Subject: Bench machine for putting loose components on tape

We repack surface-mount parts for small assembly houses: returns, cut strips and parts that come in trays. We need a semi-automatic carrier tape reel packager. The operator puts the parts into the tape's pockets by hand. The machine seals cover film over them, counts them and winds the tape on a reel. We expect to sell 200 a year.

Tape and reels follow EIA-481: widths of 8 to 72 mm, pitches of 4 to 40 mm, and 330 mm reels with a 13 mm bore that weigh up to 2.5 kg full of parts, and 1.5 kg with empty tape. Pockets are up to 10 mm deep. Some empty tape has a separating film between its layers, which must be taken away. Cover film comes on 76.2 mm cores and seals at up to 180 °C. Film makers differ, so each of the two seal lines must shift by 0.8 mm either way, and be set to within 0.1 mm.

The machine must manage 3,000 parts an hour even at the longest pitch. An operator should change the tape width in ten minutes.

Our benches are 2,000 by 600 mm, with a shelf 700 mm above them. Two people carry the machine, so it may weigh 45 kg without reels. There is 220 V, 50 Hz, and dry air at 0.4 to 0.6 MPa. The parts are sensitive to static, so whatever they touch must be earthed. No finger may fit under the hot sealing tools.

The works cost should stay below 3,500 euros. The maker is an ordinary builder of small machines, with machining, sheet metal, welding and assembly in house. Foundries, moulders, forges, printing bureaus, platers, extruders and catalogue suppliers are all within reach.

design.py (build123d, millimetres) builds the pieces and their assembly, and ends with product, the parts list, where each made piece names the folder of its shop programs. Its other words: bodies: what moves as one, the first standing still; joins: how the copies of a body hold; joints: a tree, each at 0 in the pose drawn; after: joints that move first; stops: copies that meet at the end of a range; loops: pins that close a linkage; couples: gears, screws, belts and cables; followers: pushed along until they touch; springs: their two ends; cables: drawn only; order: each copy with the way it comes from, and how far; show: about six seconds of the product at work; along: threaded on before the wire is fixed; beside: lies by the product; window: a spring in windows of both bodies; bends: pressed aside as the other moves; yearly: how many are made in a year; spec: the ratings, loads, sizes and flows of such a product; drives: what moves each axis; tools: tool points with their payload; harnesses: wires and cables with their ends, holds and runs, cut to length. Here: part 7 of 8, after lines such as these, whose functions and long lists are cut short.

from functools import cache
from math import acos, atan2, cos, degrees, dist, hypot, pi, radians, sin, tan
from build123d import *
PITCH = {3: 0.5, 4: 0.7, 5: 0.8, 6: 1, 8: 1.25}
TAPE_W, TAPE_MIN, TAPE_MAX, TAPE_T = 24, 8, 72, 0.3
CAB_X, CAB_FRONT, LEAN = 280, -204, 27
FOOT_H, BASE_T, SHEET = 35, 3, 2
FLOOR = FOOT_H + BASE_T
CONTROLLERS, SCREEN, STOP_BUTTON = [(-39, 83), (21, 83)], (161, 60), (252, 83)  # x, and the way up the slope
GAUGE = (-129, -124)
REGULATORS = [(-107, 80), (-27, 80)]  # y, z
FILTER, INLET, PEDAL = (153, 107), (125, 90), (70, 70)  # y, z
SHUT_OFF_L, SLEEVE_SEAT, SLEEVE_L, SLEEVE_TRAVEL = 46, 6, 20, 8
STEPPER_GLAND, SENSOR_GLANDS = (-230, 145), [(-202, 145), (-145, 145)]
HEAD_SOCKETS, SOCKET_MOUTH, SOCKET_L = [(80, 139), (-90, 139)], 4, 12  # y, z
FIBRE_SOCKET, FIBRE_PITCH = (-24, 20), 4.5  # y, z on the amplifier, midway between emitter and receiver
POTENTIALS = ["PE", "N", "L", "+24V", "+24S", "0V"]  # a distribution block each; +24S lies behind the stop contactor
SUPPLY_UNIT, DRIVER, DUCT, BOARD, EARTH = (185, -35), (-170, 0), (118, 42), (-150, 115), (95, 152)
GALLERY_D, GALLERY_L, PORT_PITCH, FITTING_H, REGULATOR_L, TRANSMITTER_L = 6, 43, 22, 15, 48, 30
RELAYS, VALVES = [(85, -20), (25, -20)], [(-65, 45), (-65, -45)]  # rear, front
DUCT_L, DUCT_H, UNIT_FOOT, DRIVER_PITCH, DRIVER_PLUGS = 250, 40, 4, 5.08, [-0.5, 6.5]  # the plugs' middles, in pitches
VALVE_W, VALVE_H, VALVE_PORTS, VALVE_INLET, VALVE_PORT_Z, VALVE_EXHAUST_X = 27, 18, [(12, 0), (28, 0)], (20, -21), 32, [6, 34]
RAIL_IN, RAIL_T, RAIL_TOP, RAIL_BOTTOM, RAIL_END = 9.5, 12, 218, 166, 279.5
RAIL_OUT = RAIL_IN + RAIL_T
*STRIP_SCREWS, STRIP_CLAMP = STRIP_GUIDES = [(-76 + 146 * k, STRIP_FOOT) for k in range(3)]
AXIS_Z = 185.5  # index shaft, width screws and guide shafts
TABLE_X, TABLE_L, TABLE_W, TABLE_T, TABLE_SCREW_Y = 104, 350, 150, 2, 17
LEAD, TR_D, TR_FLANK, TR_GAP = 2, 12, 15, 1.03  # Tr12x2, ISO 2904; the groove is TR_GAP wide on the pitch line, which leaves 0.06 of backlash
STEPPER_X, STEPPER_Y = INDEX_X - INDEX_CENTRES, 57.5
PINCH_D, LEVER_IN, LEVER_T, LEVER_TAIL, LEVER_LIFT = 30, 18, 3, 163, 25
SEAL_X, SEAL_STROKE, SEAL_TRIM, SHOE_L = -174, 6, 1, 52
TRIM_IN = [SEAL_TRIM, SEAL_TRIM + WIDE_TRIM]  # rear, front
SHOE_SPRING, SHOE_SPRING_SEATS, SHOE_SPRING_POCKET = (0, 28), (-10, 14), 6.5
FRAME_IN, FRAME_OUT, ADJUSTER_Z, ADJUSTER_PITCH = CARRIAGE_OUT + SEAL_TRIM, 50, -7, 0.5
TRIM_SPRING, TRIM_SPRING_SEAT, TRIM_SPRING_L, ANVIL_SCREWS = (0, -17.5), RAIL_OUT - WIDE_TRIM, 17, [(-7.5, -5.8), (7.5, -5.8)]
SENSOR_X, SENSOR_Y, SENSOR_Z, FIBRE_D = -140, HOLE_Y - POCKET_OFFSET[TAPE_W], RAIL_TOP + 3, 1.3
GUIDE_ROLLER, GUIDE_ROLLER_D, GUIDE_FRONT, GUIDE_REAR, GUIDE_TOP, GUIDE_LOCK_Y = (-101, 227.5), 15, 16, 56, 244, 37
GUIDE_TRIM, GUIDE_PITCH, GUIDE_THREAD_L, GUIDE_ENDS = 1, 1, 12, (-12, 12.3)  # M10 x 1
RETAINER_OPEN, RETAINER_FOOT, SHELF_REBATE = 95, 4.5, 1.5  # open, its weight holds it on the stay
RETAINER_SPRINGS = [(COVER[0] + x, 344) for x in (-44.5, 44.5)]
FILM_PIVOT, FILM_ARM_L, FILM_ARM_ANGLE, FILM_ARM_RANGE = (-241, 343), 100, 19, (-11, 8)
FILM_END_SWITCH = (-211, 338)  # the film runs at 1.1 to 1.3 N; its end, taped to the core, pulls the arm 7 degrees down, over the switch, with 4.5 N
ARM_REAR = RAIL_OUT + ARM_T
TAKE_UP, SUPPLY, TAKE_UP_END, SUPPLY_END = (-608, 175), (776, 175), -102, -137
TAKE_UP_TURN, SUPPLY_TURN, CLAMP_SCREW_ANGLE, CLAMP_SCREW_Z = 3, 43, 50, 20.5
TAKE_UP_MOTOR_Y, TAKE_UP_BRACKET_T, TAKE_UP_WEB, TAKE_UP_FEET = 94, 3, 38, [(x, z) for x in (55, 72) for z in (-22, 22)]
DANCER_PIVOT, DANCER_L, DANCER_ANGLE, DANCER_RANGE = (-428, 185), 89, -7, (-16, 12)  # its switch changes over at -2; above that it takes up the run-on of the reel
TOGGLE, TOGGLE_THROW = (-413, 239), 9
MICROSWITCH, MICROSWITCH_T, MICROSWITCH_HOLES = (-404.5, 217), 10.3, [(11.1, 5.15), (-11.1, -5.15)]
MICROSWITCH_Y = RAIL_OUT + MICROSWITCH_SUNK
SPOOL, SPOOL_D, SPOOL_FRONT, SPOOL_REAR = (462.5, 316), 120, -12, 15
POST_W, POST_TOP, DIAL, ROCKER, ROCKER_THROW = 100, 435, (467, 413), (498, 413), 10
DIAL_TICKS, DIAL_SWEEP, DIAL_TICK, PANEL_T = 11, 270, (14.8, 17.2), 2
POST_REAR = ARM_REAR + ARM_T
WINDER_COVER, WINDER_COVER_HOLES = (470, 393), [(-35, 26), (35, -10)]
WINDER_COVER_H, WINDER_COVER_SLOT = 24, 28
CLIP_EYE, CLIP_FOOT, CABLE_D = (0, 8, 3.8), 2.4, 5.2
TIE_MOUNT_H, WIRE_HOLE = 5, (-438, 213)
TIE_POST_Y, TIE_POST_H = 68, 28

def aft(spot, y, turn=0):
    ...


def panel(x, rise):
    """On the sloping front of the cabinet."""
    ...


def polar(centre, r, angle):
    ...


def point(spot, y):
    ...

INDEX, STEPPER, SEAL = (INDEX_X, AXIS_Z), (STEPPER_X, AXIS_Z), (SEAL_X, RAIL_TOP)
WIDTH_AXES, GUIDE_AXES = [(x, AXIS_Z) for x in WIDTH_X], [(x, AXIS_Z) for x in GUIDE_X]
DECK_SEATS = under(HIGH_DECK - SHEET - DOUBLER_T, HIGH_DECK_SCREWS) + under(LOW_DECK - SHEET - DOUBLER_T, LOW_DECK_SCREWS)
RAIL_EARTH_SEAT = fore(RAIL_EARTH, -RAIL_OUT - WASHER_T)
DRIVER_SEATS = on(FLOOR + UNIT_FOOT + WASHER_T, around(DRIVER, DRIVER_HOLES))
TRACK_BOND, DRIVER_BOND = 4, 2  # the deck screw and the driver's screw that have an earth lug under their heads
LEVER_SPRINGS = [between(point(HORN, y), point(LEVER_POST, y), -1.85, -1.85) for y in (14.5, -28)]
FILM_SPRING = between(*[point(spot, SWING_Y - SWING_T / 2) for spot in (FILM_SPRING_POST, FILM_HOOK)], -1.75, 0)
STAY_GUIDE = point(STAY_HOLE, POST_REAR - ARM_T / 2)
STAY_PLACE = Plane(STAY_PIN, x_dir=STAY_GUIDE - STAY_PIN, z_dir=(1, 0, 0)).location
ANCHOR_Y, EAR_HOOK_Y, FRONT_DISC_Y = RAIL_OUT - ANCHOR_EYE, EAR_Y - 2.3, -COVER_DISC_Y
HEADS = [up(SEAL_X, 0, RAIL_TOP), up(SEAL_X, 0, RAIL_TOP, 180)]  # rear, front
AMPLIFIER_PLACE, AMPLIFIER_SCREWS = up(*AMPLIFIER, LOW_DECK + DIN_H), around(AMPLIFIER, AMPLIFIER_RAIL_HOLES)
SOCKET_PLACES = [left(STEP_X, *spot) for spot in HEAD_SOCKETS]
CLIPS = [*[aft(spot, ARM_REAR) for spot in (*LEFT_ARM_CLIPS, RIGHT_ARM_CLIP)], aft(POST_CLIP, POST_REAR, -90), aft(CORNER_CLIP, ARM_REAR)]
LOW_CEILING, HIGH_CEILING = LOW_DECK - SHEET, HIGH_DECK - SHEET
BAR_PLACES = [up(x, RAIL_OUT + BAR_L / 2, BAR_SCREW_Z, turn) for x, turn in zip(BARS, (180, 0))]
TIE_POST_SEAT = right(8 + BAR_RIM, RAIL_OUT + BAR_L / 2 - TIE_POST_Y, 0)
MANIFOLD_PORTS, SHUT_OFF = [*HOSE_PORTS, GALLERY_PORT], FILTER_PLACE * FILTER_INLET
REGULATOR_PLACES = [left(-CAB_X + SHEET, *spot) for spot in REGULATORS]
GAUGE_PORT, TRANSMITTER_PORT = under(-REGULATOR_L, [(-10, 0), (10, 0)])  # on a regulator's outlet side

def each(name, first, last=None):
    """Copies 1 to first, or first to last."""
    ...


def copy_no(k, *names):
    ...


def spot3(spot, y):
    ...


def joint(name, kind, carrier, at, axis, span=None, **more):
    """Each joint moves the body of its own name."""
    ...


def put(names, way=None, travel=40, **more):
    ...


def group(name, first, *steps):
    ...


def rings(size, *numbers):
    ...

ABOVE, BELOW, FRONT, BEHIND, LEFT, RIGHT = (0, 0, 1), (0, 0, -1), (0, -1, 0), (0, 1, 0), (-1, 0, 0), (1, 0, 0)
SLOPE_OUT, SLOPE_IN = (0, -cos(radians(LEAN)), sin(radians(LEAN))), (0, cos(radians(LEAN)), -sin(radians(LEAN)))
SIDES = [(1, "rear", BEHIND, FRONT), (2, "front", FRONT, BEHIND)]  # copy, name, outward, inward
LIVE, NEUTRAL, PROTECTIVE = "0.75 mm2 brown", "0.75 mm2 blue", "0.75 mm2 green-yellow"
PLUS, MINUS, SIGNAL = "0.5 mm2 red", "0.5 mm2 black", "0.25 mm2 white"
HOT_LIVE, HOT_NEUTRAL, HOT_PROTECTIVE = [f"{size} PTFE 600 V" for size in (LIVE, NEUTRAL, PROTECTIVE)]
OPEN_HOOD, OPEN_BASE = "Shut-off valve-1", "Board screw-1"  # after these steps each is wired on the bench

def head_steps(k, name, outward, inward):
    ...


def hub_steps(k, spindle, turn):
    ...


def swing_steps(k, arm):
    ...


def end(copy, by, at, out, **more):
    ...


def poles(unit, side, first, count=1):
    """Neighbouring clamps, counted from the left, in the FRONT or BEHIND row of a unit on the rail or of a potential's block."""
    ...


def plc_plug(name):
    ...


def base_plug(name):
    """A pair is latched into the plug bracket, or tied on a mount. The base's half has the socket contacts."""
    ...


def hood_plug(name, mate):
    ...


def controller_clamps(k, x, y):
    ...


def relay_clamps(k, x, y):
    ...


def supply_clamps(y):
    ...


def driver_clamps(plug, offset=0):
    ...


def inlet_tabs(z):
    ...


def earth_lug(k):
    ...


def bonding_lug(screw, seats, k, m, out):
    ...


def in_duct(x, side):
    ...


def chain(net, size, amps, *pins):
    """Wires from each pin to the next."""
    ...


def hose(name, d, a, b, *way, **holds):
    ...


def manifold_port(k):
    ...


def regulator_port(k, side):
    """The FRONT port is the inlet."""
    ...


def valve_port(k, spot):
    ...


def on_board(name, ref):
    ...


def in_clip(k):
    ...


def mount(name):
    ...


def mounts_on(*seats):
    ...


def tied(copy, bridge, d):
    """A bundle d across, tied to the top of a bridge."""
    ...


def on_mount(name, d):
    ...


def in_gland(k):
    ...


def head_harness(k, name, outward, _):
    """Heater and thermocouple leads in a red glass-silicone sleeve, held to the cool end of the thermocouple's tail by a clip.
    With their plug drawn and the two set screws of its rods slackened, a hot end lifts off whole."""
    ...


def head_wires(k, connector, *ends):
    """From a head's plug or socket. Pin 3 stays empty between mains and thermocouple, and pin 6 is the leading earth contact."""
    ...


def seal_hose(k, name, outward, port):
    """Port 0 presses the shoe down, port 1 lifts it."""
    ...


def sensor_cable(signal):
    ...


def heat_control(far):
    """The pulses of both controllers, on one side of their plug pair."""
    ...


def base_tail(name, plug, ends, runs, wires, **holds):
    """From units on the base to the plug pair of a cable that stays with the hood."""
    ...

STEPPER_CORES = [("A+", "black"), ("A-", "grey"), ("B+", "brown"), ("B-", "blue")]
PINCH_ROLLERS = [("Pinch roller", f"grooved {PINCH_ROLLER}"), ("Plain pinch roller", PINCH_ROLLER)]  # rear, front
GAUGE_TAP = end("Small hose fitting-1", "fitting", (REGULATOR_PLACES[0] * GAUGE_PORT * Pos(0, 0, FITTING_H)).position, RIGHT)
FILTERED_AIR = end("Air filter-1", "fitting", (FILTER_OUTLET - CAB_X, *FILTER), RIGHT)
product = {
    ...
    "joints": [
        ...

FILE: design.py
        joint("film trim lock", "screw", "frame", (GUIDE_ROLLER[0], GUIDE_LOCK_Y, GUIDE_TOP), ABOVE, [0, 16 * 360], pitch=PITCH[5], comes_out=True),

        joint("film trim", "screw", "frame", spot3(GUIDE_ROLLER, GUIDE_REAR), BEHIND, [way * GUIDE_TRIM * 360 / GUIDE_PITCH for way in (-1, 1)], pitch=GUIDE_PITCH,
              after={"film trim lock": 180}, holds_by=["Thumb screw-1", "Guide spindle-1"]),
        joint("guide roller", "hinge", "film trim", spot3(GUIDE_ROLLER, 0), BEHIND),
        joint("air shut-off", "slide", "frame", (SHUT_OFF * Pos(0, 0, SLEEVE_SEAT)).position, LEFT, [0, SLEEVE_TRAVEL], holds_by=["Shut-off valve-1", "Shut-off sleeve-1"]),
        *[joint(f"{name} pressure", "hinge", "frame", (-CAB_X, *REGULATORS[k - 1]), LEFT, [-3 * 360, 3 * 360], holds_by=copy_no(k, "Regulator", "Regulator knob"))
          for k, name in enumerate(("front", "rear"), 1)],
        joint("stop button", "slide", "frame", panel(*STOP_BUTTON).position, SLOPE_IN, [0, 3], holds_by=["Stop switch-1", "Stop button-1"]),
        joint("toggle", "hinge", "frame", spot3(TOGGLE, RAIL_OUT - 4), RIGHT, [-2 * TOGGLE_THROW, 0], holds_by=["Toggle switch-1", "Toggle lever-1"]),
        joint("rocker", "hinge", "frame", spot3(ROCKER, ARM_REAR - 0.5), RIGHT, [-2 * ROCKER_THROW, 0], holds_by=["Rocker switch-1", "Rocker-1"]),
        joint("speed dial", "hinge", "frame", spot3(DIAL, ARM_REAR), BEHIND, [-DIAL_SWEEP / 2, DIAL_SWEEP / 2], holds_by=["Potentiometer-1", "Potentiometer shaft-1"]),
    ],
    "stops": [
        {"joint": "width", "at": TAPE_MIN - TAPE_W, "between": ["Front rail-1", "Stop ring-1"]},
        {"joint": "width", "at": TAPE_MAX - TAPE_W, "between": ["Ball bushing-1", "Stop collar-1"]},
        {"joint": "retainer", "at": 0, "between": ["Retainer-1", "Front film disc-1"]},
        {"joint": "retainer", "at": RETAINER_OPEN, "between": ["Stay buffer-1", "Mast-1"]},
        {"joint": "film disc", "at": 0, "between": ["Front film disc-1", "Film roll-1"]},
        *[{"joint": "film trim", "at": way * GUIDE_TRIM * 360 / GUIDE_PITCH, "between": [piece, "Guide block-1"]} for way, piece in ((-1, "Guide spindle-1"), (1, "Guide clip-1"))],
        *[{"joint": "air shut-off", "at": at, "between": ["Shut-off sleeve-1", "Shut-off valve-1"]} for at in (0, SLEEVE_TRAVEL)],
        {"joint": "stop button", "at": 3, "between": ["Stop button-1", "Stop switch-1"]},
        *[{"joint": name, "at": end, "between": [f"Arm stop pin-{k}", "Left arm-1"]}
          for k, name, span in ((1, "dancer", DANCER_RANGE), (2, "film arm", FILM_ARM_RANGE)) for end in span],
        *[stop for k, name, _, _ in SIDES for stop in (
            {"joint": f"{name} lever", "at": LEVER_LIFT, "between": copy_no(k, "Pinch lever", "Lever stop")},
            {"joint": f"{name} adjuster", "at": SEAL_TRIM * 360 / ADJUSTER_PITCH, "between": copy_no(k, "Adjuster clip", "Nut plate")},
            {"joint": f"{name} seal", "at": 0, "between": copy_no(k, "Piston rod", "Seal cylinder")},
            {"joint": f"{name} trim", "at": -TRIM_IN[k - 1], "between": [f"Seal carriage-{k}", f"{name.capitalize()} rail-1"]},
            {"joint": f"{name} trim", "at": SEAL_TRIM, "between": [f"Seal carriage-{k}", f"{name.capitalize()} seal frame-1"]})],
    ],
    "loops": [{"between": ["support wheel", "width"], "at": spot3(INDEX, 2.5 - RAIL_OUT), "axis": list(FRONT)},
              {"between": ["stay", "frame"], "type": "slot", "at": list(STAY_GUIDE), "axis": list(RIGHT), "along": list(STAY_PLACE.x_axis.direction)}],
    "couples": [
        {"follows": "index motor", "drive": "index", "between": ["Motor pulley-1", "Index pulley-1"], "belt": "Index belt-1"},
        {"follows": "second screw", "drive": "width knob", "between": ["Width pulley-2", "Width pulley-1"], "belt": "Width belt-1"},
        {"follows": "width", "drive": "width knob", "ratio": LEAD / 360, "between": ["Width nut-1", "Width screw-1"]},
    ],
    "followers": [*[{"joint": f"{name} trim", "between": copy_no(k, "Seal carriage", "Seal adjuster"), "toward": 1} for k, name, _, _ in SIDES],
                  {"joint": "dancer switch", "between": ["Microswitch leaf-1", "Dancer arm-1"], "toward": -1}],
    "bends": [["Carrier tape-1", "Roller-1"], ["Cover film-1", "Roller-2"]],
    "springs": [
        *[{"copy": f"Lever spring-{k}", "from": [("frame", "width")[k - 1], list(a)], "to": [f"{name} lever", list(b)]} for (k, name, _, _), (a, b) in zip(SIDES, LEVER_SPRINGS)],
        *[{"copy": f"Trim spring-{k}", "from": [("frame", "width")[k - 1], list((HEADS[k - 1] * aft(TRIM_SPRING, TRIM_SPRING_SEAT)).position)],
           "to": [f"{name} trim", list((HEADS[k - 1] * aft(TRIM_SPRING, TRIM_SPRING_SEAT + TRIM_SPRING_L)).position)]} for k, name, _, _ in SIDES],
        *[{"copy": f"Shoe spring-{k}", "from": [f"{name} trim", list((HEADS[k - 1] * Pos(*SHOE_SPRING, SHOE_SPRING_SEATS[0])).position)],
           "to": [f"{name} seal", list((HEADS[k - 1] * Pos(*SHOE_SPRING, SHOE_SPRING_SEATS[1])).position)]} for k, name, _, _ in SIDES],
        *[{"copy": f"Retainer spring-{k}", "from": ["frame", spot3(spot, ANCHOR_Y)], "to": ["retainer", spot3(spot, EAR_HOOK_Y)]} for k, spot in enumerate(RETAINER_SPRINGS, 1)],
        {"copy": "Film arm spring-1", "from": ["frame", list(FILM_SPRING[0])], "to": ["film arm", list(FILM_SPRING[1])]},
    ],
    "drives": [
        {"joint": "index", "by": ["Stepper motor-1", "Stepper shaft-1"], "rated": 1.6, "peak": 2.4, "speed": 270, "brake": False},  # 150 mm of tape a second
        {"joint": "take-up motor", "by": ["Gearmotor-1", "Gearmotor shaft-1"], "rated": 0.8, "peak": 1.2, "speed": 300, "brake": False},
        {"joint": "winder", "by": ["Gearmotor-2", "Gearmotor shaft-2"], "rated": 0.8, "peak": 1.2, "speed": 300, "brake": False},
        *[{"joint": f"{name} seal", "by": copy_no(k, "Seal cylinder", "Piston rod"), "rated": 80, "peak": 100, "speed": 100, "brake": False}
          for k, name, _, _ in SIDES],  # bore 16 at 0.4 and 0.5 MPa
    ],
    "tools": [{"on": "Take-up spindle-1", "at": spot3(TAKE_UP, 0), "payload_kg": 3}, {"on": "Supply spindle-1", "at": spot3(SUPPLY, 0), "payload_kg": 2},
              {"on": "Loading plate-2", "at": [TABLE_X, -RAIL_IN - TABLE_W / 2, RAIL_TOP + TABLE_T], "payload_kg": 1}],
    "beside": copy_no(1, "Wide guide roller", "Wide spool core", "Wide peel finger", "Wide sensor bracket") + each("Wide roller bearing", 2),
    # Supplies
    #   220 V 50 Hz, 2 A: mains inlet (4 A fuse) > circuit breaker > blocks L and N > power supply, both temperature controllers,
    #     and through the stop contactor both solid-state relays. Where they share the duct with 24 V, mains wires lie in a sleeve.
    #   Earth: inlet > wall stud > block PE > base stud, power supply, stepper driver, heater sheaths, and a rail stand, to which the
    #     rear rail and its loading plate are bonded, by toothed washers and bare threads; a flexible strap joins the front rail to a stud
    #     in the deck. The rear cover and both hatches are earthed through toothed washers.
    #   24 V, 4.2 A: power supply > blocks +24V and 0V > fuse terminal (1 A; behind it +24C) > PLC > touch panel and input switches,
    #     and through the stop contactor and block +24S the stepper driver, interface board and speed board.
    #   Air, 0.4 to 0.6 MPa: shut-off valve > filter > manifold > both regulators > solenoid valves >
    #     flow restrictors > cylinders, and back to the valves' silencers. Without air, springs hold the hot shoes off the tape.
    #     The gauge reads the front regulator's outlet; a transmitter on each outlet gives its pressure to the PLC and the touch panel.
    # Loads and inputs
    #   Heaters, 0.45 A each: solid-state relays, pulsed by the controllers, each through the thermal fuse in its shoe; thermocouples: controllers;
    #     all in the head harnesses.
    #   Stepper, 2.8 A peak: stepper driver, pulsed by the PLC; four-core cable through the deck gland.
    #   Take-up motor, 0.7 A: interface board, by the PLC and the toggle, both ahead of its flywheel diode; four-core cable through the left gland.
    #     The dancer's microswitch runs it while the dancer is down, and has the board stop and brake it when the dancer is up. The PLC reads
    #     the switch too, and takes a dancer that stays down for broken tape.
    #   Winder motor, 0.7 A: speed board, by rocker and dial; two-core cable through the right gland.
    #   Solenoid valves, 0.1 A each: interface board, from the PLC.
    #   Stop button and the over-temperature contacts of both controllers: in series with the coil of the stop contactor, which holds itself
    #     by its third pole. Once it has dropped, only the touch panel's start key picks it up, by a pulse of the PLC's relay output.
    #   PLC inputs, all switched to plus: pedal socket, both temperature alarms and block +24S (stopped);
    #     over the interface board, fibre amplifier, film end switch and dancer microswitch.
    # Hood and base are each wired whole on the bench. They meet in plugs under the top hatch and in the rear opening,
    # in two earth wires that go into push-in clamps there, and in push-in hose fittings.
    "harnesses": [
        {"name": "Mains inlet", "after": OPEN_BASE,
         "ends": {"inlet": inlet_tabs(-14), "breaker": poles("Circuit breaker", BEHIND, 1, 2)},
         "runs": [["inlet", 115, [222, 145, 100], [205, 149, 126], "breaker"]],
         "wires": [["L0", "inlet.1", "breaker.1", LIVE, 2], ["N0", "inlet.2", "breaker.2", NEUTRAL, 2]]},
        {"name": "Earth", "after": OPEN_HOOD,
         "ends": {"inlet": inlet_tabs(11), "wall": earth_lug(2), "block": {**poles("PE", BEHIND, 2, 2), "after": "@base"},
                  "track": bonding_lug("Deck screw", DECK_SEATS, TRACK_BOND, 5, BEHIND)},
         "holds": {"deck": on_mount("earth", 4.9), "lip": on_mount("earth at the rear", 4.9)},
         "runs": [["inlet", 110, [232, 105, 122], [255, 95, 138], "wall"], ["wall", 75, [262, 100, 142], "deck", 110, "lip", 140, "block"],
                  ["deck", 150, [180, 112, 148], [140, 80, 148], "track"]],
         "wires": [*chain("PE", PROTECTIVE, 0, "inlet.1", "wall.1", "block.1"), *chain("PE", PROTECTIVE, 0, "track.1", "block.2")]},
        {"name": "Base earth", "after": OPEN_BASE, "ends": {"base": earth_lug(1), "block": poles("PE", BEHIND, 4)},
         "runs": [["base", 110, [56, 153, 65], [48, 145, 98], "block"]], "wires": chain("PE", PROTECTIVE, 0, "base.1", "block.1")},
        {"name": "Mains", "after": OPEN_BASE,
         "ends": {"breaker": poles("Circuit breaker", FRONT, 1, 2), "supply": supply_clamps(-19),
                  "live": poles("L", FRONT, 2, 3), "neutral": poles("N", BEHIND, 3, 2), "earth": poles("PE", FRONT, 4),
                  "contactor": poles("Stop contactor", FRONT, 5), "switched": poles("Stop contactor", BEHIND, 5),
                  "rear relay": relay_clamps(1, 14, 22), "front relay": relay_clamps(2, 14, 22)},
         "holds": {"right": in_duct(175, FRONT), "left": in_duct(110, FRONT)},
         "runs": [["breaker", 80, "right"], {"via": ["supply", 140, "right"], "cover": "grey sleeve"}, ["contactor", 85, "right"], ["switched", 140, [166, 100, 112], "right"],
                  {"via": ["right", 66, "left"], "in": "Wire duct-1", "cover": "grey sleeve"},
                  ["live", 95, "left"], ["neutral", 150, [72, 104, 106], "left"], ["earth", 115, "left"], ["rear relay", 47, "left"], ["rear relay", 80, "front relay"]],
         "wires": [*chain("L", LIVE, 2, "breaker.1", "live.3"), *chain("L", LIVE, 1, "live.2", "supply.1"), *chain("L", LIVE, 0.9, "live.1", "contactor.1"),
                   *chain("LS", LIVE, 0.9, "switched.1", "rear relay.1", "front relay.1"),
                   *chain("N", NEUTRAL, 2, "breaker.2", "neutral.2"), *chain("N", NEUTRAL, 1, "neutral.1", "supply.2"),
                   *chain("PE", PROTECTIVE, 0, "earth.1", "supply.3")]},
        base_tail("Heater", "heaters",
                  {"live": poles("L", FRONT, 1), "neutral": poles("N", FRONT, 1, 3), "earth": poles("PE", FRONT, 1, 2),
                   **{f"{name} relay": relay_clamps(k, -14, 22) for k, name, _, _ in SIDES}},
                  [["live", 80, "plug"], ["neutral", 80, "plug"], ["earth", 90, "plug"], ["rear relay", 50, "duct"], ["front relay", 70, "duct"],
                   {"via": ["duct", 125, [55.5, 60, 70], [58, 92, 106], "plug"], "cover": "grey sleeve"}],
                  [("L", "live.1", LIVE, 0.05), ("N", "neutral.3", NEUTRAL, 0.05),
                   *[wire for k, name, _, _ in SIDES
                     for wire in ((f"HEAT{k}", f"{name} relay.1", LIVE, 0.45), ("N", f"neutral.{k}", NEUTRAL, 0.45), ("PE", f"earth.{k}", PROTECTIVE, 0))]],
                  duct={"at": [55.5, DUCT[1], FLOOR + 28], "along": list(BEHIND)}),
        {"name": "Heaters", "after": OPEN_HOOD,
         "ends": {"plug": hood_plug("heaters", "Heater tail"),
                  **{f"{name} {what}": one for k, name, _, _ in SIDES for what, one in (
                      ("socket", end(f"Head socket-{k}", "lead", (SOCKET_PLACES[k - 1] * Pos(0, 0, -SOCKET_L)).position, RIGHT, row=list(BEHIND), pitch=1.8)),
                      ("controller", controller_clamps(3 - k, 12, 15)), ("probe", controller_clamps(3 - k, -12, 0)))}},
         "holds": {"rear clamp": in_clip(len(CLIPS) + 1), "front clamp": in_clip(len(CLIPS) + 2), "deck": on_mount("front leads", 5.6), "window": on_mount("rear leads", 2.4)},
         "runs": [{"via": ["rear socket", 85, "rear clamp"], "cover": "red sleeve"}, {"via": ["front socket", 47, "front clamp"], "cover": "red sleeve"},
                  {"via": ["rear clamp", 75, "plug"], "cover": "grey sleeve"}, ["rear clamp", 95, "window", 120, "rear probe"],
                  {"via": ["front clamp", 150, [20, -66, 146], [39, -12, 147], "deck", 48, "plug"], "cover": "grey sleeve"}, ["front clamp", 90, "front probe"],
                  {"via": ["rear controller", 140, "deck"], "cover": "grey sleeve"}, ["rear controller", 80, "front controller"]],
         "wires": [*chain("L", HOT_LIVE, 0.05, "plug.1", "rear controller.1", "front controller.1"),
                   *chain("N", HOT_NEUTRAL, 0.05, "plug.2", "rear controller.2", "front controller.2"),
                   *[wire for k, name, _, _ in SIDES
                     for wire in head_wires(k, f"{name} socket", f"plug.{3 * k}", f"plug.{3 * k + 1}", f"{name} probe.1", f"{name} probe.2", f"plug.{3 * k + 2}")]]},
        {"name": "Control", "after": OPEN_BASE,
         "ends": {"supply": supply_clamps(14.25), "plus": poles("+24V", FRONT, 1, 4), "stopped": poles("+24S", FRONT, 2, 2), "minus": poles("0V", FRONT, 1, 4),
                  "contactor": poles("Stop contactor", FRONT, 1, 3), "switched": poles("Stop contactor", BEHIND, 1, 3), "start": poles("PLC", BEHIND, 5),
                  "fuse": poles("Fuse terminal", FRONT, 1), "fused": poles("Fuse terminal", BEHIND, 1),
                  "earth": poles("PE", FRONT, 3), "case": bonding_lug("Driver screw", DRIVER_SEATS, DRIVER_BOND, 4, LEFT),
                  "plc": poles("PLC", FRONT, 8, 5), "driver": driver_clamps(2, -0.5), "plug": base_plug("control"),
                  **{f"{name} relay": relay_clamps(k, 0, -22) for k, name, _, _ in SIDES}},
         "holds": {"right": in_duct(205, BEHIND), "middle": in_duct(135, BEHIND), "left": in_duct(45, BEHIND),
                   "near": on_mount("right driver", 6.8), "far": on_mount("left driver", 6.8), "relays": {"at": [113, -15, 76], "along": [0.3, 1, -0.3]}},
         "runs": [{"via": ["supply", 100, "right"], "cover": "sleeve"},
                  ["plug", 145, [110, 94, 125], [128, 70, 100], "middle"], {"via": ["right", 71, "middle"], "in": "Wire duct-1"},
                  ["plus", 95, "middle"], ["stopped", 85, "middle"], ["minus", 80, "middle"], ["contactor", 75, "middle"], ["switched", 135, [140, 100, 112], "middle"],
                  ["fuse", 74, "middle"], ["fused", 140, [124, 100, 110], "middle"], {"via": ["middle", 91, "left"], "in": "Wire duct-1"},
                  ["earth", 80, "left"], ["far", 30, "case"], ["start", 178, [0, 115, 124], [26, 62, 112], "left"],
                  {"via": ["rear relay", 50, "relays"], "cover": "twisted"}, {"via": ["front relay", 110, "relays"], "cover": "twisted"}, ["relays", 80, [118, 30, 64], "middle"],
                  ["plc", 85, "left"], {"via": ["left", 116, [-5, 47, 54], [-22, 68, 50], "near", 126, "far", 80, "driver"], "cover": "spiral"}],
         "wires": [*chain("+24V", PLUS, 4, "supply.2", "plus.4"), *chain("+24V", PLUS, 3.2, "plus.3", "contactor.2"), *chain("+24V", PLUS, 0.13, "plus.2", "switched.3"),
                   *chain("HOLD", PLUS, 0.13, "start.1", "contactor.3", "plug.1"), *chain("COIL", PLUS, 0.13, "plug.2", "contactor.1"),
                   *chain("+24V", PLUS, 0.6, "plus.1", "fuse.1"), *chain("+24C", PLUS, 0.6, "fused.1", "plc.4"), *chain("PE", PROTECTIVE, 0, "earth.1", "case.1"),
                   *chain("+24S", PLUS, 3.2, "switched.2", "stopped.2"), *chain("+24S", PLUS, 1.6, "stopped.1", "driver.1"),
                   *chain("0V", MINUS, 4, "supply.1", "minus.4"), *chain("0V", MINUS, 0.13, "minus.3", "switched.1"),
                   *chain("0V", MINUS, 1.6, "minus.2", "driver.2"), *chain("0V", MINUS, 0.6, "minus.1", "plc.5"), *heat_control("relay"),
                   *[[net, f"plc.{pin}", f"driver.{pin + 2}", SIGNAL, 0.02] for pin, net in enumerate(("PULSE", "DIRECTION", "OPTO"), 1)]]},
        {"name": "Panel control", "after": OPEN_HOOD,
         "ends": {"plug": hood_plug("control", "Control"),
                  "stop": end("Stop switch-1", "solder", (panel(*STOP_BUTTON) * Pos(0, 0, -32)).position, SLOPE_IN, row=list(RIGHT), pitch=6),
                  **{f"{name} {what}": controller_clamps(3 - k, 12, y) for k, name, _, _ in SIDES for what, y in (("cut-out", 0), ("output", -15))}},
         "holds": {"right": on_mount("stop button", 3.8), "front": on_mount("front control", 5.6), "rear": on_mount("rear control", 5.6),
                   "split": {"at": [62, -88, 98], "along": [1, 0, 0.6]}},
         "runs": [["stop", 105, "right", 95, "front", 82, "rear", 62, "plug"], ["split", 85, "front"], ["rear cut-out", 40, "split"], ["front cut-out", 110, [10, -82, 90], "split"],
                  {"via": ["rear output", 50, "split"], "cover": "twisted"}, {"via": ["front output", 110, [10, -90, 78], "split"], "cover": "twisted"}],
         "wires": [*chain("HOLD", PLUS, 0.13, "plug.1", "stop.1"), *chain("READY", PLUS, 0.13, "stop.2", "rear cut-out.2"),
                   *chain("COOL", PLUS, 0.13, "rear cut-out.1", "front cut-out.2"), *chain("COIL", PLUS, 0.13, "front cut-out.1", "plug.2"), *heat_control("output")]},
        {"name": "Alarms", "after": OPEN_HOOD,
         "ends": {"front": controller_clamps(1, -12, 15), "rear": controller_clamps(2, -12, 15), "plc": plc_plug("alarms"),
                  **{f"{name} air": end(f"Pressure transmitter-{k}", "lead", (REGULATOR_PLACES[k - 1] * TRANSMITTER_PORT * Pos(0, 0, TRANSMITTER_L)).position, RIGHT,
                                        row=list(BEHIND), pitch=2) for k, name in enumerate(("front", "rear"), 1)}},
         "holds": {"split": {"at": [5, -55, 118], "along": list(BEHIND)}, "deck": on_mount("alarms", 4.4),
                   "ceiling": on_mount("transmitters", 3.7), "step": on_mount("pressures", 3.7)},
         "runs": [["front", 80, "split"], ["rear", 50, "split"], ["front air", 70, "ceiling"], ["rear air", 105, [-180, -60, 98], "ceiling"],
                  ["ceiling", 46, "step", 122, [-20, -84, 112], "split"], ["split", 96, "deck", 150, "plc"]],
         "wires": [*[wire for k, name in enumerate(("front", "rear"), 1)
                     for wire in (["+24C", "plc.1", f"{name} air.1", SIGNAL, 0.02], [f"AIR{k}", f"{name} air.2", f"plc.{k + 1}", SIGNAL, 0.02])],
                   ["+24C", "plc.4", "front.1", SIGNAL, 0.01], ["WARM1", "front.2", "rear.1", SIGNAL, 0.01], ["WARM", "rear.2", "plc.5", SIGNAL, 0.01]]},
        {"name": "Rail earth", "after": "Rail earth screw-1",
         "ends": {"stud": earth_lug(3), "rail": bonding_lug("Rail earth screw", [RAIL_EARTH_SEAT], 1, 4, RIGHT)},
         "runs": [["stud", 140, [66, -51, 182], "rail"]],
         "wires": [["PE", "stud.1", "rail.1", "0.75 mm2 green-yellow silicone flex"]]},
        {"name": "Pedal", "after": OPEN_HOOD,
         "ends": {"socket": end("Pedal socket-1", "solder", (CAB_X - 12, *PEDAL), LEFT, row=list(ABOVE), pitch=6), "plug": hood_plug("pedal", "Pedal tail")},
         "runs": [{"via": ["socket", 75, "plug"], "cover": "twisted"}],
         "wires": [["+24C", "plug.1", "socket.1", SIGNAL, 0.01], ["PEDAL", "socket.2", "plug.2", SIGNAL, 0.01]]},
        base_tail("Pedal", "pedal", {"plc": poles("PLC", BEHIND, 11, 2)},
                  [{"via": ["plug", 102, [222, 162, 48], [195, 163, 47], "rear", 100, [95, 164, 48], "left", 105, [32, 166, 90], "plc"], "cover": "twisted"}],
                  [("+24C", "plc.1", SIGNAL, 0.01), ("PEDAL", "plc.2", SIGNAL, 0.01)], **{side: on_mount(f"{side} pedal", 3.1) for side in ("rear", "left")}),
        {"name": "Touch panel", "after": OPEN_HOOD,
         "ends": {"panel": end("Touch panel-1", "pluggable 3.81 4", (panel(*SCREEN) * Pos(-35, 36, -30)).position, SLOPE_IN, row=list(RIGHT)),
                  "plc": plc_plug("touch panel")},
         "holds": {"deck": on_mount("touch panel", 5.2)},
         "runs": [["panel", 140, "deck", 146, [20, 45, 136], "plc"]],
         "cables": [{"kind": "grey 2x2x0.25 twisted-pair cable", "d": 5, "from": "plc", "to": "panel",
                     "cores": [["+24C", "1", "1", "brown", 0.2], ["0V", "2", "2", "blue", 0.2], ["RS485A", "3", "3", "white", 0.02], ["RS485B", "4", "4", "black", 0.02]]}]},
        hose("Air supply", 6, FILTERED_AIR, manifold_port(1), 120, [-205, 158, FILTER[1]], "rear", 146, "front", 135,
             rear=on_mount("rear air supply", 6.2), front=on_mount("front air supply", 6.2)),
        hose("Gauge", 4, end("Gauge fitting-1", "fitting", (*GAUGE, LOW_CEILING - 24), BELOW), GAUGE_TAP, 105),
        hose("Front regulator", 6, regulator_port(1, FRONT), manifold_port(2), 103),
        hose("Rear regulator", 6, regulator_port(2, FRONT), manifold_port(3), 117),
        *[hose(f"{name.capitalize()} valve", 6, regulator_port(3 - k, BEHIND), valve_port(k, VALVE_INLET), 134, "deck", 78, deck=on_mount(f"{name} valve hose", 6.2))
          for k, name, _, _ in SIDES],
        *[head_harness(*side) for side in SIDES],
        *[seal_hose(k, name, outward, port) for k, name, outward, _ in SIDES for port in (0, 1)],
        {"name": "Counter fibre", "after": "Cable clip-1",
         "ends": {"head": end("Fibre head-1", "lead", (SENSOR_X, SENSOR_Y, SENSOR_Z + SHEET + 24), ABOVE),
                  **{name: end("Fibre amplifier-1", "fitting", (AMPLIFIER_PLACE * Pos(0, *FIBRE_SOCKET) * Pos(0, 0, way * FIBRE_PITCH / 2)).position, FRONT)
                     for name, way in (("emitter", 1), ("receiver", -1))}},
         "holds": {"post": tied("Tie post-1", BAR_PLACES[0] * TIE_POST_SEAT * Pos(0, 0, TIE_POST_H), 2 * FIBRE_D)},
         "runs": [["head", 205, [SENSOR_X + 16, 34, 290], "post"], ["post", 82, "emitter"], ["post", 86, "receiver"]],
         "cables": [{"kind": "grey plastic fibre", "d": FIBRE_D, "from": "head", "to": port} for port in ("emitter", "receiver")]},
        {"name": "Index motor", "after": OPEN_HOOD,
         "ends": {"motor": end("Stepper motor-1", "lead", (STEPPER_X, STEPPER_Y + 56, AXIS_Z + 15), BEHIND, row=list(ABOVE), pitch=1.5),
                  "plug": {**hood_plug("stepper", "Index motor tail"), "fitted_in_place": True}},
         "holds": {"gland": in_gland(2)},
         "runs": [["motor", 140, [STEPPER_X + 35, STEPPER_GLAND[1], AXIS_Z + 12], "gland"], ["gland", 105, "plug"]],
         "cables": [{"kind": "4x0.5 cable", "d": 5.8, "from": "motor", "to": "plug",
                     "cores": [[net, str(pin), str(pin), colour, 2] for pin, (net, colour) in enumerate(STEPPER_CORES, 1)]}]},
        base_tail("Index motor", "stepper", {"driver": driver_clamps(1)}, [{"via": ["plug", 120, "driver"], "cover": "twisted"}],
                  [(net, f"driver.{pin}", f"0.5 mm2 {colour}", 2) for pin, (net, colour) in enumerate(STEPPER_CORES, 1)]),
        {"name": "Interface", "after": OPEN_BASE,
         "ends": {"plus": poles("+24S", BEHIND, 1, 2), "minus": poles("0V", BEHIND, 1), "supply": on_board("Interface", "J1"),
                  "outputs": poles("PLC", FRONT, 1, 3), "inputs": poles("PLC", BEHIND, 1, 4), "signals": on_board("Interface", "J2")},
         "holds": {"blocks": {"at": [50, 125, 124], "along": list(RIGHT)}, "plc": {"at": [-35, 132, 124], "along": [1, 0, 0.3]},
                   "board": {"at": [-72, 130, 92], "along": [1, 0, 1.5]}},
         "runs": [["plus", 68, "blocks"], ["minus", 85, "blocks"], {"via": ["blocks", 87, "plc", 52, "board"], "cover": "spiral"},
                  ["outputs", 85, [-15, 100, 126], "plc"], ["inputs", 50, "plc"], ["board", 56, "supply"], ["board", 64, "signals"]],
         "wires": [["+24S", "plus.1", "supply.1", PLUS, 1], ["0V", "minus.1", "supply.2", MINUS, 1], ["+24S", "plus.2", "inputs.4", PLUS, 0.01],
                   *[[net, pin, f"signals.{k}", SIGNAL, 0.01] for k, (net, pin) in enumerate(
                       (("SEAL1", "outputs.1"), ("SEAL2", "outputs.2"), ("WIND", "outputs.3"), ("COUNT", "inputs.1"), ("FILMEND", "inputs.2"), ("TAUT", "inputs.3")), 1)]]},
        *[{"name": f"{name.capitalize()} valve coil", "after": OPEN_BASE,
           "ends": {"coil": end(f"Solenoid valve-{k}", "lead", (VALVES[k - 1][0] - 48, VALVES[k - 1][1], FLOOR + 22), ABOVE, row=list(RIGHT), pitch=2.5),
                    "board": {**on_board("Interface", f"J{k + 2}"), "keyed": "lead length and marker sleeve"}},
           "holds": ({}, {"floor": on_mount("front coil", 3)})[k - 1],
           "runs": [{"via": ["coil", *([60], [75, "floor", 115])[k - 1], "board"], "cover": "twisted"}],
           "wires": [["+24F", "coil.1", "board.1", "AWG24 red", 0.1], [f"VALVE{k}", "coil.2", "board.2", "AWG24 black", 0.1]]} for k, name, _, _ in SIDES],
        {"name": "Counter", "after": "@base",
         "ends": {"sensor": end("Fibre amplifier-1", "lead", (AMPLIFIER_PLACE * Pos(0, 38, 9)).position, BEHIND, row=list(ABOVE), pitch=1),
                  "board": {**on_board("Interface", "J6"), "keyed": "marker sleeve", "fitted_in_place": True}},
         "holds": {"gland": in_gland(5)},
         "runs": [["sensor", 110, [-122, 184, 148], [-140, 164, 162], "gland"], ["gland", 80, "board"]],
         "cables": [sensor_cable("COUNT")]},
        {"name": "Film end", "after": mount("upper film end"),
         "ends": {"sensor": end("Film end switch-1", "lead", spot3(FILM_END_SWITCH, RAIL_OUT + 26), BEHIND, row=list(RIGHT), pitch=1),
                  "board": {**on_board("Interface", "J7"), "keyed": "marker sleeve", "fitted_in_place": True}},
         "holds": {"arm": on_mount("upper film end", 3.4), "guard": on_mount("lower film end", 3.4), "gland": in_gland(4)},
         "runs": [["sensor", 80, "arm", 95, "guard", 140, [-214, 105, 165], "gland"], ["gland", 90, "board"]],
         "cables": [sensor_cable("FILMEND")]},
        {"name": "Take-up", "after": "Cable clip-1",
         "ends": {"motor": end("Gearmotor-1", "lead", (TAKE_UP[0] + 39, TAKE_UP_MOTOR_Y + 56, TAKE_UP[1] - 10), RIGHT, row=list(ABOVE), pitch=2),
                  "toggle": end("Toggle switch-1", "solder", spot3(TOGGLE, RAIL_OUT + 15), BEHIND, row=list(ABOVE), pitch=4.7),
                  "dancer": end("Microswitch-1", "solder", (MICROSWITCH[0] - 22, MICROSWITCH_Y - 5.2, MICROSWITCH[1] + 0.5), LEFT, row=list(ABOVE), pitch=6),
                  "strip": {"by": "strip", "at": [-405, ARM_REAR + CLIP_EYE[2], 145], "along": list(LEFT)},
                  "board": {**on_board("Interface", "J5"), "fitted_in_place": True}},
         "holds": {"bracket": on_mount("take-up motor", 4.2), "outer": in_clip(1), "split": {"at": [-432, ARM_REAR + 5, 146], "along": list(LEFT)},
                   "inner": in_clip(2), "gland": in_gland(1)},
         "runs": [{"via": ["motor", 90, "bracket", 110, "outer"], "cover": "sleeve"}, {"via": ["outer", 39, "split"], "cover": "sleeve"},
                  {"via": ["toggle", 115, "split"], "cover": "sleeve"},
                  {"via": ["dancer", 96, spot3(WIRE_HOLE, MICROSWITCH_Y), spot3(WIRE_HOLE, ARM_REAR), "split"], "cover": "sleeve"},
                  ["split", 28, "strip"], ["strip", 20, "inner"], ["inner", 138, "gland"], ["gland", 122, [-212, 117, 97], "board"]],
         "wires": [*chain("+24M", PLUS, 0.7, "strip.1", "toggle.1"), *chain("+24M", SIGNAL, 0.01, "toggle.1", "dancer.1"), ["TAUT", "dancer.2", "strip.4", SIGNAL, 0.01],
                   *chain("TAKEUP+", PLUS, 0.7, "strip.2", "toggle.2", "motor.1"), ["TAKEUP-", "motor.2", "strip.3", MINUS, 0.7]],
         "cables": [{"kind": "4x0.34 cable", "d": CABLE_D, "from": "strip", "to": "board",
                     "cores": [["+24M", "1", "1", "brown", 0.7], ["TAKEUP+", "2", "2", "white", 0.7], ["TAKEUP-", "3", "3", "blue", 0.7], ["TAUT", "4", "4", "black", 0.01]]}]},
        {"name": "Winder motor", "after": "@winder",
         "ends": {"motor": end("Gearmotor-2", "lead", (SPOOL[0] + 39, POST_REAR + 56, SPOOL[1] + 10), RIGHT, row=list(ABOVE), pitch=2),
                  "board": on_board("Speed", "J2")},
         "runs": [{"via": ["motor", 90, [508, 75, 338], [WINDER_COVER[0] + WINDER_COVER_SLOT - 2, POST_REAR + 15, WINDER_COVER[1] - 34], "board"], "cover": "sleeve"}],
         "wires": [["WINDER+", "motor.1", "board.1", "AWG22 red", 0.7], ["WINDER-", "motor.2", "board.2", "AWG22 black", 0.7]]},
        {"name": "Speed dial", "after": "@winder",
         "ends": {"dial": end("Potentiometer-1", "solder", (DIAL[0], ARM_REAR + 5, DIAL[1] - 12), BEHIND, row=list(RIGHT), pitch=5), "board": on_board("Speed", "RV1")},
         "runs": [["dial", 26, "board"]],
         "wires": [[net, f"dial.{pin}", f"board.{pin}", "AWG26 white", 0.01] for pin, net in enumerate(("SLOW", "WIPER", "FAST"), 1)]},
        {"name": "Rocker", "after": "@winder",
         "ends": {"rocker": end("Rocker switch-1", "solder", spot3(ROCKER, ARM_REAR + 14), BEHIND, row=list(ABOVE), pitch=7), "board": on_board("Speed", "SW1")},
         "runs": [["rocker", 36, "board"]],
         "wires": [["FUSED", "rocker.1", "board.1", "AWG22 red", 0.7], ["WINDER+", "rocker.2", "board.2", "AWG22 red", 0.7]]},
        {"name": "Winder supply", "after": "Cable clip-3",
         "ends": {"plug": {**hood_plug("winder", "Winder supply tail"), "after": "Cable clip-3", "fitted_in_place": True},
                  "outside": {"by": "strip", "at": [SPOOL[0] + 44, POST_REAR + 4, SPOOL[1] + 24], "along": list(ABOVE)},
                  "board": on_board("Speed", "J1")},
         "holds": {"gland": in_gland(3), "arm": in_clip(3), "corner": in_clip(5), "post": in_clip(4)},
         "runs": [["plug", 80, "gland"], ["gland", 110, "arm"], ["arm", 81, "corner", 140, [500, POST_REAR + 8, 160], "post"],
                  ["post", 93, "outside"], ["outside", 42, [WINDER_COVER[0] + WINDER_COVER_SLOT + 3, POST_REAR + 10, WINDER_COVER[1] - 34], "board"]],
         "wires": [["+24S", "outside.1", "board.1", PLUS, 0.7], ["0V", "outside.2", "board.2", MINUS, 0.7]],
         "cables": [{"kind": "2x0.5 cable", "d": CABLE_D, "from": "plug", "to": "outside",
                     "cores": [["+24S", "1", "1", "red", 0.7], ["0V", "2", "2", "black", 0.7]]}]},
        base_tail("Winder supply", "winder", {"plus": poles("+24S", BEHIND, 4), "minus": poles("0V", BEHIND, 4)}, [["plus", 150, "plug"], ["minus", 140, "plug"]],
                  [("+24S", "plus.1", PLUS, 0.7), ("0V", "minus.1", MINUS, 0.7)]),
    ],
    # Set screws that no operator loosens, pivot and axle screws, and the threads of the moving seal heads are fitted with threadlocker.
    "order": [
        # Cabinet
        put("Hood-1"), put(["High doubler-1", "Low doubler-1"], BELOW, 130), put("Step wall-1", ABOVE, 60), put("Left side-1", LEFT), put("Right side-1", RIGHT),
        put(each("Clinch nut", 6), ABOVE, 10), put(each("Clinch nut", 7, 10), FRONT, 10), put(each("Clinch nut", 11, 18), BELOW, 10),
        put(each("Small clinch nut", 2), RIGHT, 10), put(each("Small clinch nut", 3, 4), LEFT, 10), put(each("Grommet", 2), LEFT),
        put(each("Head socket", 2), LEFT), put(each("Socket nut", 2), RIGHT), put("Plug bracket-1", BELOW), put(each("Plug bracket screw", 2), BELOW),
        put(mounts_on("High doubler-1", "Hood-1"), BELOW, 130),
        put("Earth stud-2", RIGHT), *[put(copy, LEFT) for k in (3, 4) for copy in copy_no(k, "Earth washer", "Earth nut")],
        put(each("Cable clip", 6, 7), BELOW), put(each("Lead clamp washer", 2), BELOW), put(each("Lead clamp screw", 2), BELOW),
        put(each("Rail stand", 2), ABOVE), put(each("Deck screw", 4), BELOW, 140),
        # Track
        group("rear rail", "Rear rail-1", put(rings("698", 1), FRONT), put(rings("698", 3), FRONT),
              put(rings("6900", 1), BEHIND), put(each("Arm dowel", 3), BEHIND), put(each("Edge bar", 2), BEHIND), put(each("Edge bar screw", 2), FRONT),
              *head_steps(*SIDES[0])),
        put("@rear rail", ABOVE, 100), put(each("Stand washer", 4), BEHIND), put(each("Stand screw", 4), BEHIND),
        *[step for k, shaft in enumerate(("Long guide shaft", "Short guide shaft"), 1)
          for step in (group(shaft, f"{shaft}-1", put(f"Stop ring-{k}", BEHIND, 60)), put(f"@{shaft}", FRONT, 60))], put(each("Guide set screw", 2), ABOVE),
        group("index shaft", "Index shaft-1", put("Feather key-1", RIGHT), put("Sprocket-1", FRONT, 190), put("Sprocket clip-1", LEFT)),
        put("@index shaft", FRONT, 60),

        group("front rail", "Front rail-1", *[put(strip, BEHIND) for strip in each("Ledge strip", 2)], put([*each("Strip screw", len(STRIP_SCREWS)), "Strip bolt-1"], BEHIND),
              put("Strip nut-1", FRONT), put(rings("6803", 1), FRONT), put("Wheel collar-1", FRONT), put("Support wheel-1", BEHIND), put("Collar set screw-3", LEFT),
              *[step for k in (1, 2) for step in (group(f"width nut {k}", f"Width nut-{k}", put(f"Ball oiler-{k}", RIGHT)), put(f"@width nut {k}", FRONT))],
              put(each("Ball bushing", 2), FRONT), put(each("Bushing screw", 8) + each("Flange screw", 8), FRONT),
              put("Lever bracket-1", FRONT), put(each("Lever bracket screw", 2), FRONT), put("Lever stop-2", BEHIND), put("Spring post-3", FRONT),
              *head_steps(*SIDES[1]),
              *[put(screw, FRONT, 80, lead=LEAD, at=spot3(axis, 0)) for screw, axis in zip(("Width screw-1", "Second width screw-1"), WIDTH_AXES)]),
        put("@front rail", FRONT, 230), put(each("Stop collar", 2), FRONT), put(each("Collar set screw", 2), ABOVE),
        put("Earth stud-3", BELOW), *[put(copy, ABOVE) for k in (5, 6) for copy in copy_no(k, "Earth washer", "Earth nut")],
        put("Earth washer-12", FRONT), put("Rail earth screw-1", FRONT),
        *[step for name, size, k in (("Middle support", "698", 2), ("Right support", "698", 4), ("Index support", "6900", 2))
          for step in (group(name, f"{name}-1", put(rings(size, k), BEHIND)), put(f"@{name}", FRONT, 90))],
        put(each("Deck shim", 3), FRONT), put(each("Deck screw", 5, 10), BELOW, 140), put(each("Width pulley", 2), FRONT), put(each("Long set screw", 2), RIGHT, 20),
        put("Width belt-1", in_place="wound"),  # endless: it goes on together with its pulleys
        *[put(copy_no(k, "Knob", "Knob cap"), FRONT) for k in (1, 2)], put(each("Long set screw", 3, 4), RIGHT, 20),
        # Left arm
        group("left arm", "Left arm-1", put(["Lever stop-1", "Spring post-1", *each("Spring anchor", 2)], FRONT), put("Film end switch-1", BEHIND), put("Film switch nut-1", FRONT),
              put(["Toggle switch-1", "Toggle lever-1"], BEHIND), put("Toggle nut-1", FRONT), put("Toggle cap-1", (0, -cos(radians(TOGGLE_THROW)), -sin(radians(TOGGLE_THROW)))),
              *swing_steps(1, "Dancer arm"), *swing_steps(2, "Film arm"),
              put(["Microswitch-1", "Microswitch leaf-1"], FRONT), put(each("Microswitch screw", 2), FRONT),
              *hub_steps(1, "Take-up spindle", TAKE_UP_TURN), put("Coupling shim-1", BEHIND), put(["Slip clutch-1", "Slip clutch hub-1"], BEHIND),
              put(each("Coupling set screw", 2), (cos(radians(TAKE_UP_TURN)), 0, -sin(radians(TAKE_UP_TURN))), 15),
              group("take-up motor", "Take-up bracket-1", put(copy_no(1, "Gearmotor", "Gearmotor shaft"), BEHIND), put(each("Take-up screw", 5, 8), FRONT)),
              group("coupling guard", "Coupling guard-1", put(each("Small clinch nut", 5, 6), LEFT, 10)),
              put("@take-up motor", BEHIND), put(each("Take-up screw", 4), BEHIND), put("@coupling guard", LEFT, 90), put(each("Guard screw", 3, 4), RIGHT)),
        put("@left arm", BEHIND, 60), put(each("Left arm screw", 4), BEHIND), put("Arm foot-1", BEHIND), put(each("Arm foot screw", 2), BEHIND),
        put("Deck shim-4", BEHIND), {"put": each("Deck screw", 11, 12), "path": [[0, 0, -30], [10, 0, 0], [0, 0, -70]]},
        # Index drive and pinch levers
        *[step for (k, name, out, inward), (roller, _) in zip(SIDES, PINCH_ROLLERS) for step in (
            group(f"{name} lever", f"Pinch lever-{k}", put(copy_no(1, f"{roller} hub", roller), inward), put(f"{name.capitalize()} roller screw-1", out),
                  put(f"Spring post-{2 * k}", FRONT), put(f"Lever pivot-{k}", inward)),
            {"put": [f"@{name} lever"], "path": [[0, 0, 3], [0, 13 * inward[1], 0], [0, 0, 50]]}, put(f"Pivot screw-{k}", out), put(f"Lever spring-{k}", FRONT, 15))],
        put("Pulley spacer-1", BEHIND), put("Index pulley-1", BEHIND), put("Pulley set screw-1", LEFT),
        group("stepper", "Stepper bracket-1", put(["Stepper motor-1", "Stepper shaft-1"], BEHIND), put(each("Stepper screw", 4), BEHIND, 70),
              put(each("Lock washer", 4), FRONT), put(each("Stepper nut", 4), FRONT), put("Motor pulley-1", FRONT), put("Pulley set screw-2", RIGHT)),
        put("@stepper", BEHIND), put("Index belt-1", in_place="wound"),  # endless: it is slipped over both pulleys before the bracket is slid back
        put(each("Stepper bracket screw", 4), BEHIND), put("Belt guard-1", BEHIND), put(each("Guard screw", 2), BEHIND),
        # Cover film holder and guide
        put("Mast-1", BEHIND), put(each("Mast screw", 2), FRONT), put("Cover hub-1", FRONT), put(each("Cover hub screw", 3), BEHIND),
        group("rear film disc", "Rear film disc-1", put("Spring post-5", BEHIND)), put("@rear film disc", FRONT), put(each("Film disc screw", 3), FRONT),
        put("Cover shaft-1", FRONT), put("Cover shaft screw-1", BEHIND), put("Spring eye-1", point(polar((0, 0), 1, FILM_ARM_ANGLE + 90), 0), 15),
        put("Film arm spring-1", BEHIND, 15),
        group("film roll", "Roll core-1", put("Film roll-1", FRONT), put("Roll core-2", FRONT)), put("@film roll", FRONT, 110), put("Front film disc-1", FRONT, 90),
        group("retainer", "Retainer-1", put(["Fixed hinge leaf-1", "Moving hinge leaf-1"], BEHIND), put("Stay lug-1", BEHIND),
              put("Hinge shelf-1", BELOW), put(each("Hinge screw", 3), ABOVE)),
        put("Stay rod-1", -STAY_PLACE.x_axis.direction, 110),
        put("@retainer", FRONT, 120), put(each("Shelf screw", 3), BEHIND), put("Retainer spring-1", LEFT, 15), put("Retainer spring-2", RIGHT, 15),
        put("Stay screw-1", RIGHT), *[put(copy, STAY_PLACE.x_axis.direction) for copy in copy_no(1, "Stay buffer", "Stay washer", "Stay nut")],
        group("guide roller", "Guide roller-1", put(rings("685", 1), BEHIND), put(rings("685", 2), FRONT), put("Guide ring-1", FRONT)),
        group("film guide", "Guide block-1", put("Guide spindle-1", BEHIND, 80), put("Guide clip-1", ABOVE), put("@guide roller", FRONT),
              put("Guide end screw-1", FRONT), put("Thumb screw-1", ABOVE)),
        put("@film guide", ABOVE), put(each("Guide block screw", 2), BEHIND),
        put("Sensor spacer-1", ABOVE), put("Sensor bracket-1", ABOVE), put(["Sensor screw-1", "Fibre head-1"], ABOVE),
        # Right arm and winder
        put("Arm bracket-1", RIGHT), put(each("Arm bracket screw", 3), LEFT), put("Arm dowel-4", BEHIND), put("Right arm-1", BEHIND), put(each("Right arm screw", 6), BEHIND),
        *hub_steps(2, "Supply spindle", SUPPLY_TURN), put("Brake felt-1", BEHIND, 50), put("Brake disc-1", BEHIND, 50),
        put("Brake pin-1", (cos(radians(SUPPLY_TURN)), 0, -sin(radians(SUPPLY_TURN)))), put("Brake spring-1", BEHIND), put("Brake nut-1", BEHIND),
        group("spool core", "Spool core-1", put("Spool disc-1", BEHIND), put(each("Core screw", 2), BEHIND)),
        group("spool cap", "Spool cap-1", put("Spool disc-2", BEHIND), put(each("Spool cap screw", 2), BEHIND)),
        group("winder", "Winder post-1", put(copy_no(2, "Gearmotor", "Gearmotor shaft"), BEHIND), put(each("Winder motor screw", 4), FRONT),
              put(["Potentiometer-1", "Potentiometer shaft-1"], BEHIND), put("Potentiometer nut-1", FRONT), put("Dial knob-1", FRONT), put(["Rocker switch-1", "Rocker-1"], FRONT),
              put(each("Board spacer", 5, 6), BEHIND), put("Speed board-1", BEHIND), put(each("Board screw", 5, 6), BEHIND),
              put("Winder spindle-1", FRONT), put("Winder set screw-1", RIGHT), put("Clutch felt-1", FRONT), put("@spool core", FRONT, 60),
              *[put(copy, FRONT) for copy in copy_no(1, "Clutch washer", "Clutch spring", "Clutch screw")], put("@spool cap", FRONT), put("Spool set screw-1", BELOW, 60)),
        put("@winder", BEHIND), put(each("Post screw", 2), FRONT), put("Deflector-1", FRONT), put(each("Deflector screw", 2), FRONT),
        # Instruments, air and electrics
        *[put(copy_no(k, "Temperature controller", "Controller display"), SLOPE_OUT, 70) for k in (1, 2)], put(each("Controller clip", 2), SLOPE_IN, 70),
        put(copy_no(1, "Touch panel", "Touch display"), SLOPE_OUT), put("Touch panel clip-1", SLOPE_IN),
        put(["Stop switch-1", "Stop button-1"], SLOPE_OUT), put("Panel nut-1", SLOPE_IN), put(["Pedal socket-1", "Mains inlet-1", "Gland-3"], RIGHT),
        put(["Panel nut-2", "Gland nut-3"], LEFT), put(each("Inlet screw", 2), RIGHT), put(["Gland-2", *each("Sensor gland", 2)], ABOVE),
        put(["Gland nut-2", *each("Gland nut", 4, 5)], BELOW), put("Gland-1", LEFT), put("Gland nut-1", RIGHT),
        put("Tie post-1", LEFT, 15), put("Amplifier rail-1", ABOVE), put(each("Rail and duct screw", 5, 6), ABOVE), put("Fibre amplifier-1", ABOVE), put(each("Rail end stop", 3, 4), ABOVE, 50),
        put(copy_no(1, "Gauge", "Gauge bezel", "Gauge dial", "Gauge needle", "Gauge glass"), ABOVE, 20), put("Gauge fitting-1", BELOW),
        *[{"put": copy_no(k, "Regulator", "Regulator knob"), "path": [[65, 0, 0], [0, 0, -80]]} for k in (1, 2)], put(each("Regulator nut", 2), LEFT, 50),
        *[{"put": copies, "path": [[12, 0, 0], [0, 0, -80]]} for copies in (each("Pressure transmitter", 2), ["Small hose fitting-1", "Port plug-2"])],
        put("Air filter-1", LEFT, 25), put(each("Filter screw", 2), LEFT), put(["Shut-off valve-1", "Shut-off sleeve-1"], LEFT),
        group("base", "Base-1", put(each("Foot nut", 4), ABOVE), put(["Earth stud-1", *each("Foot", 4)], BELOW),
              *[put(copy, ABOVE) for k in (1, 2) for copy in copy_no(k, "Earth washer", "Earth nut")],
              put(["DIN rail-1", "Wire duct-1"], ABOVE), put(each("Rail and duct screw", 4), ABOVE, 50), put(mounts_on("Base-1"), ABOVE),
              put(copy_no(1, "PLC", "Stop contactor", "Circuit breaker"), ABOVE),
              *[put(each("Distribution block", len(POTENTIALS))[k::2], ABOVE, 80) for k in (0, 1)], put(["Fuse terminal-1", *each("Rail end stop", 2)], ABOVE, 80),
              group("manifold", "Manifold-1", put("Hose fitting-1", ABOVE), put(each("Hose fitting", 2, 3), LEFT), put("Port plug-1", FRONT)),
              put("@manifold", ABOVE), put(each("Manifold screw", 2), ABOVE),
              *[step for k, name, _, _ in SIDES
                for step in (group(f"{name} valve", f"Solenoid valve-{k}", put(each("Silencer", 2 * k - 1, 2 * k), FRONT)), put(f"@{name} valve", ABOVE))],
              put(["Power supply-1", "Stepper driver-1", *each("Solid-state relay", 2), *each("Board spacer", 4)], ABOVE), put(each("Driver plug", 2), LEFT, 15),
              put(each("Power supply screw", 2), BELOW), put(["Interface board-1", *each("Earth washer", 7, 8)], ABOVE),
              put(each("Driver screw", 2) + each("Unit screw", 4) + each("Valve screw", 4) + each("Board screw", 4), ABOVE),
              {"put": ["Duct lid-1"], "path": [[0, 0, 6], [DUCT_L + 20, 0, 0]]}),
        put("@base", BELOW, 100), put(each("Base screw", 6), BELOW), put(mounts_on("Take-up bracket-1"), RIGHT),
        put(each("Cable clip", 5) + mounts_on("Left arm-1", "Belt guard-1"), BEHIND), put(each("Clip screw", 5), BEHIND),
        put(each("Cover spacer", 2), BEHIND), put("Winder cover-1", BEHIND), put(each("Winder cover screw", 2), BEHIND),
        put("Rear cover-1", BEHIND), put(each("Earth washer", 9, 11), BEHIND), put(each("Rear cover screw", 7), BEHIND),
        *[put(copies, way, 20) for name, first, way in (("Top", 1, ABOVE), ("Floor", 7, BELOW))
          for copies in (f"{name} hatch-1", each("Hatch washer", first, first + 5), each("Hatch screw", first, first + 5))],
        put(each("Loading plate", 2), ABOVE), put([*each("Plate screw", 7), "Finger spacer-1"], ABOVE), put("Peel finger-1", ABOVE), put("Finger screw-1", ABOVE),
        # Loading
        put(each("Reel", 2), FRONT, 170), put("Wound tape-1", in_place="wound"), put(["Take-up collar-1", "Supply clamp-1"], FRONT, 140), put("Clamp lever-1", LEFT),
        put("Clamp set screw-1", point(polar((0, 0), 1, CLAMP_SCREW_ANGLE), 0)),
        put("Carrier tape-1", in_place="threaded"), put("Cover film-1", in_place="threaded"), put("Interleaf-1", in_place="threaded"),
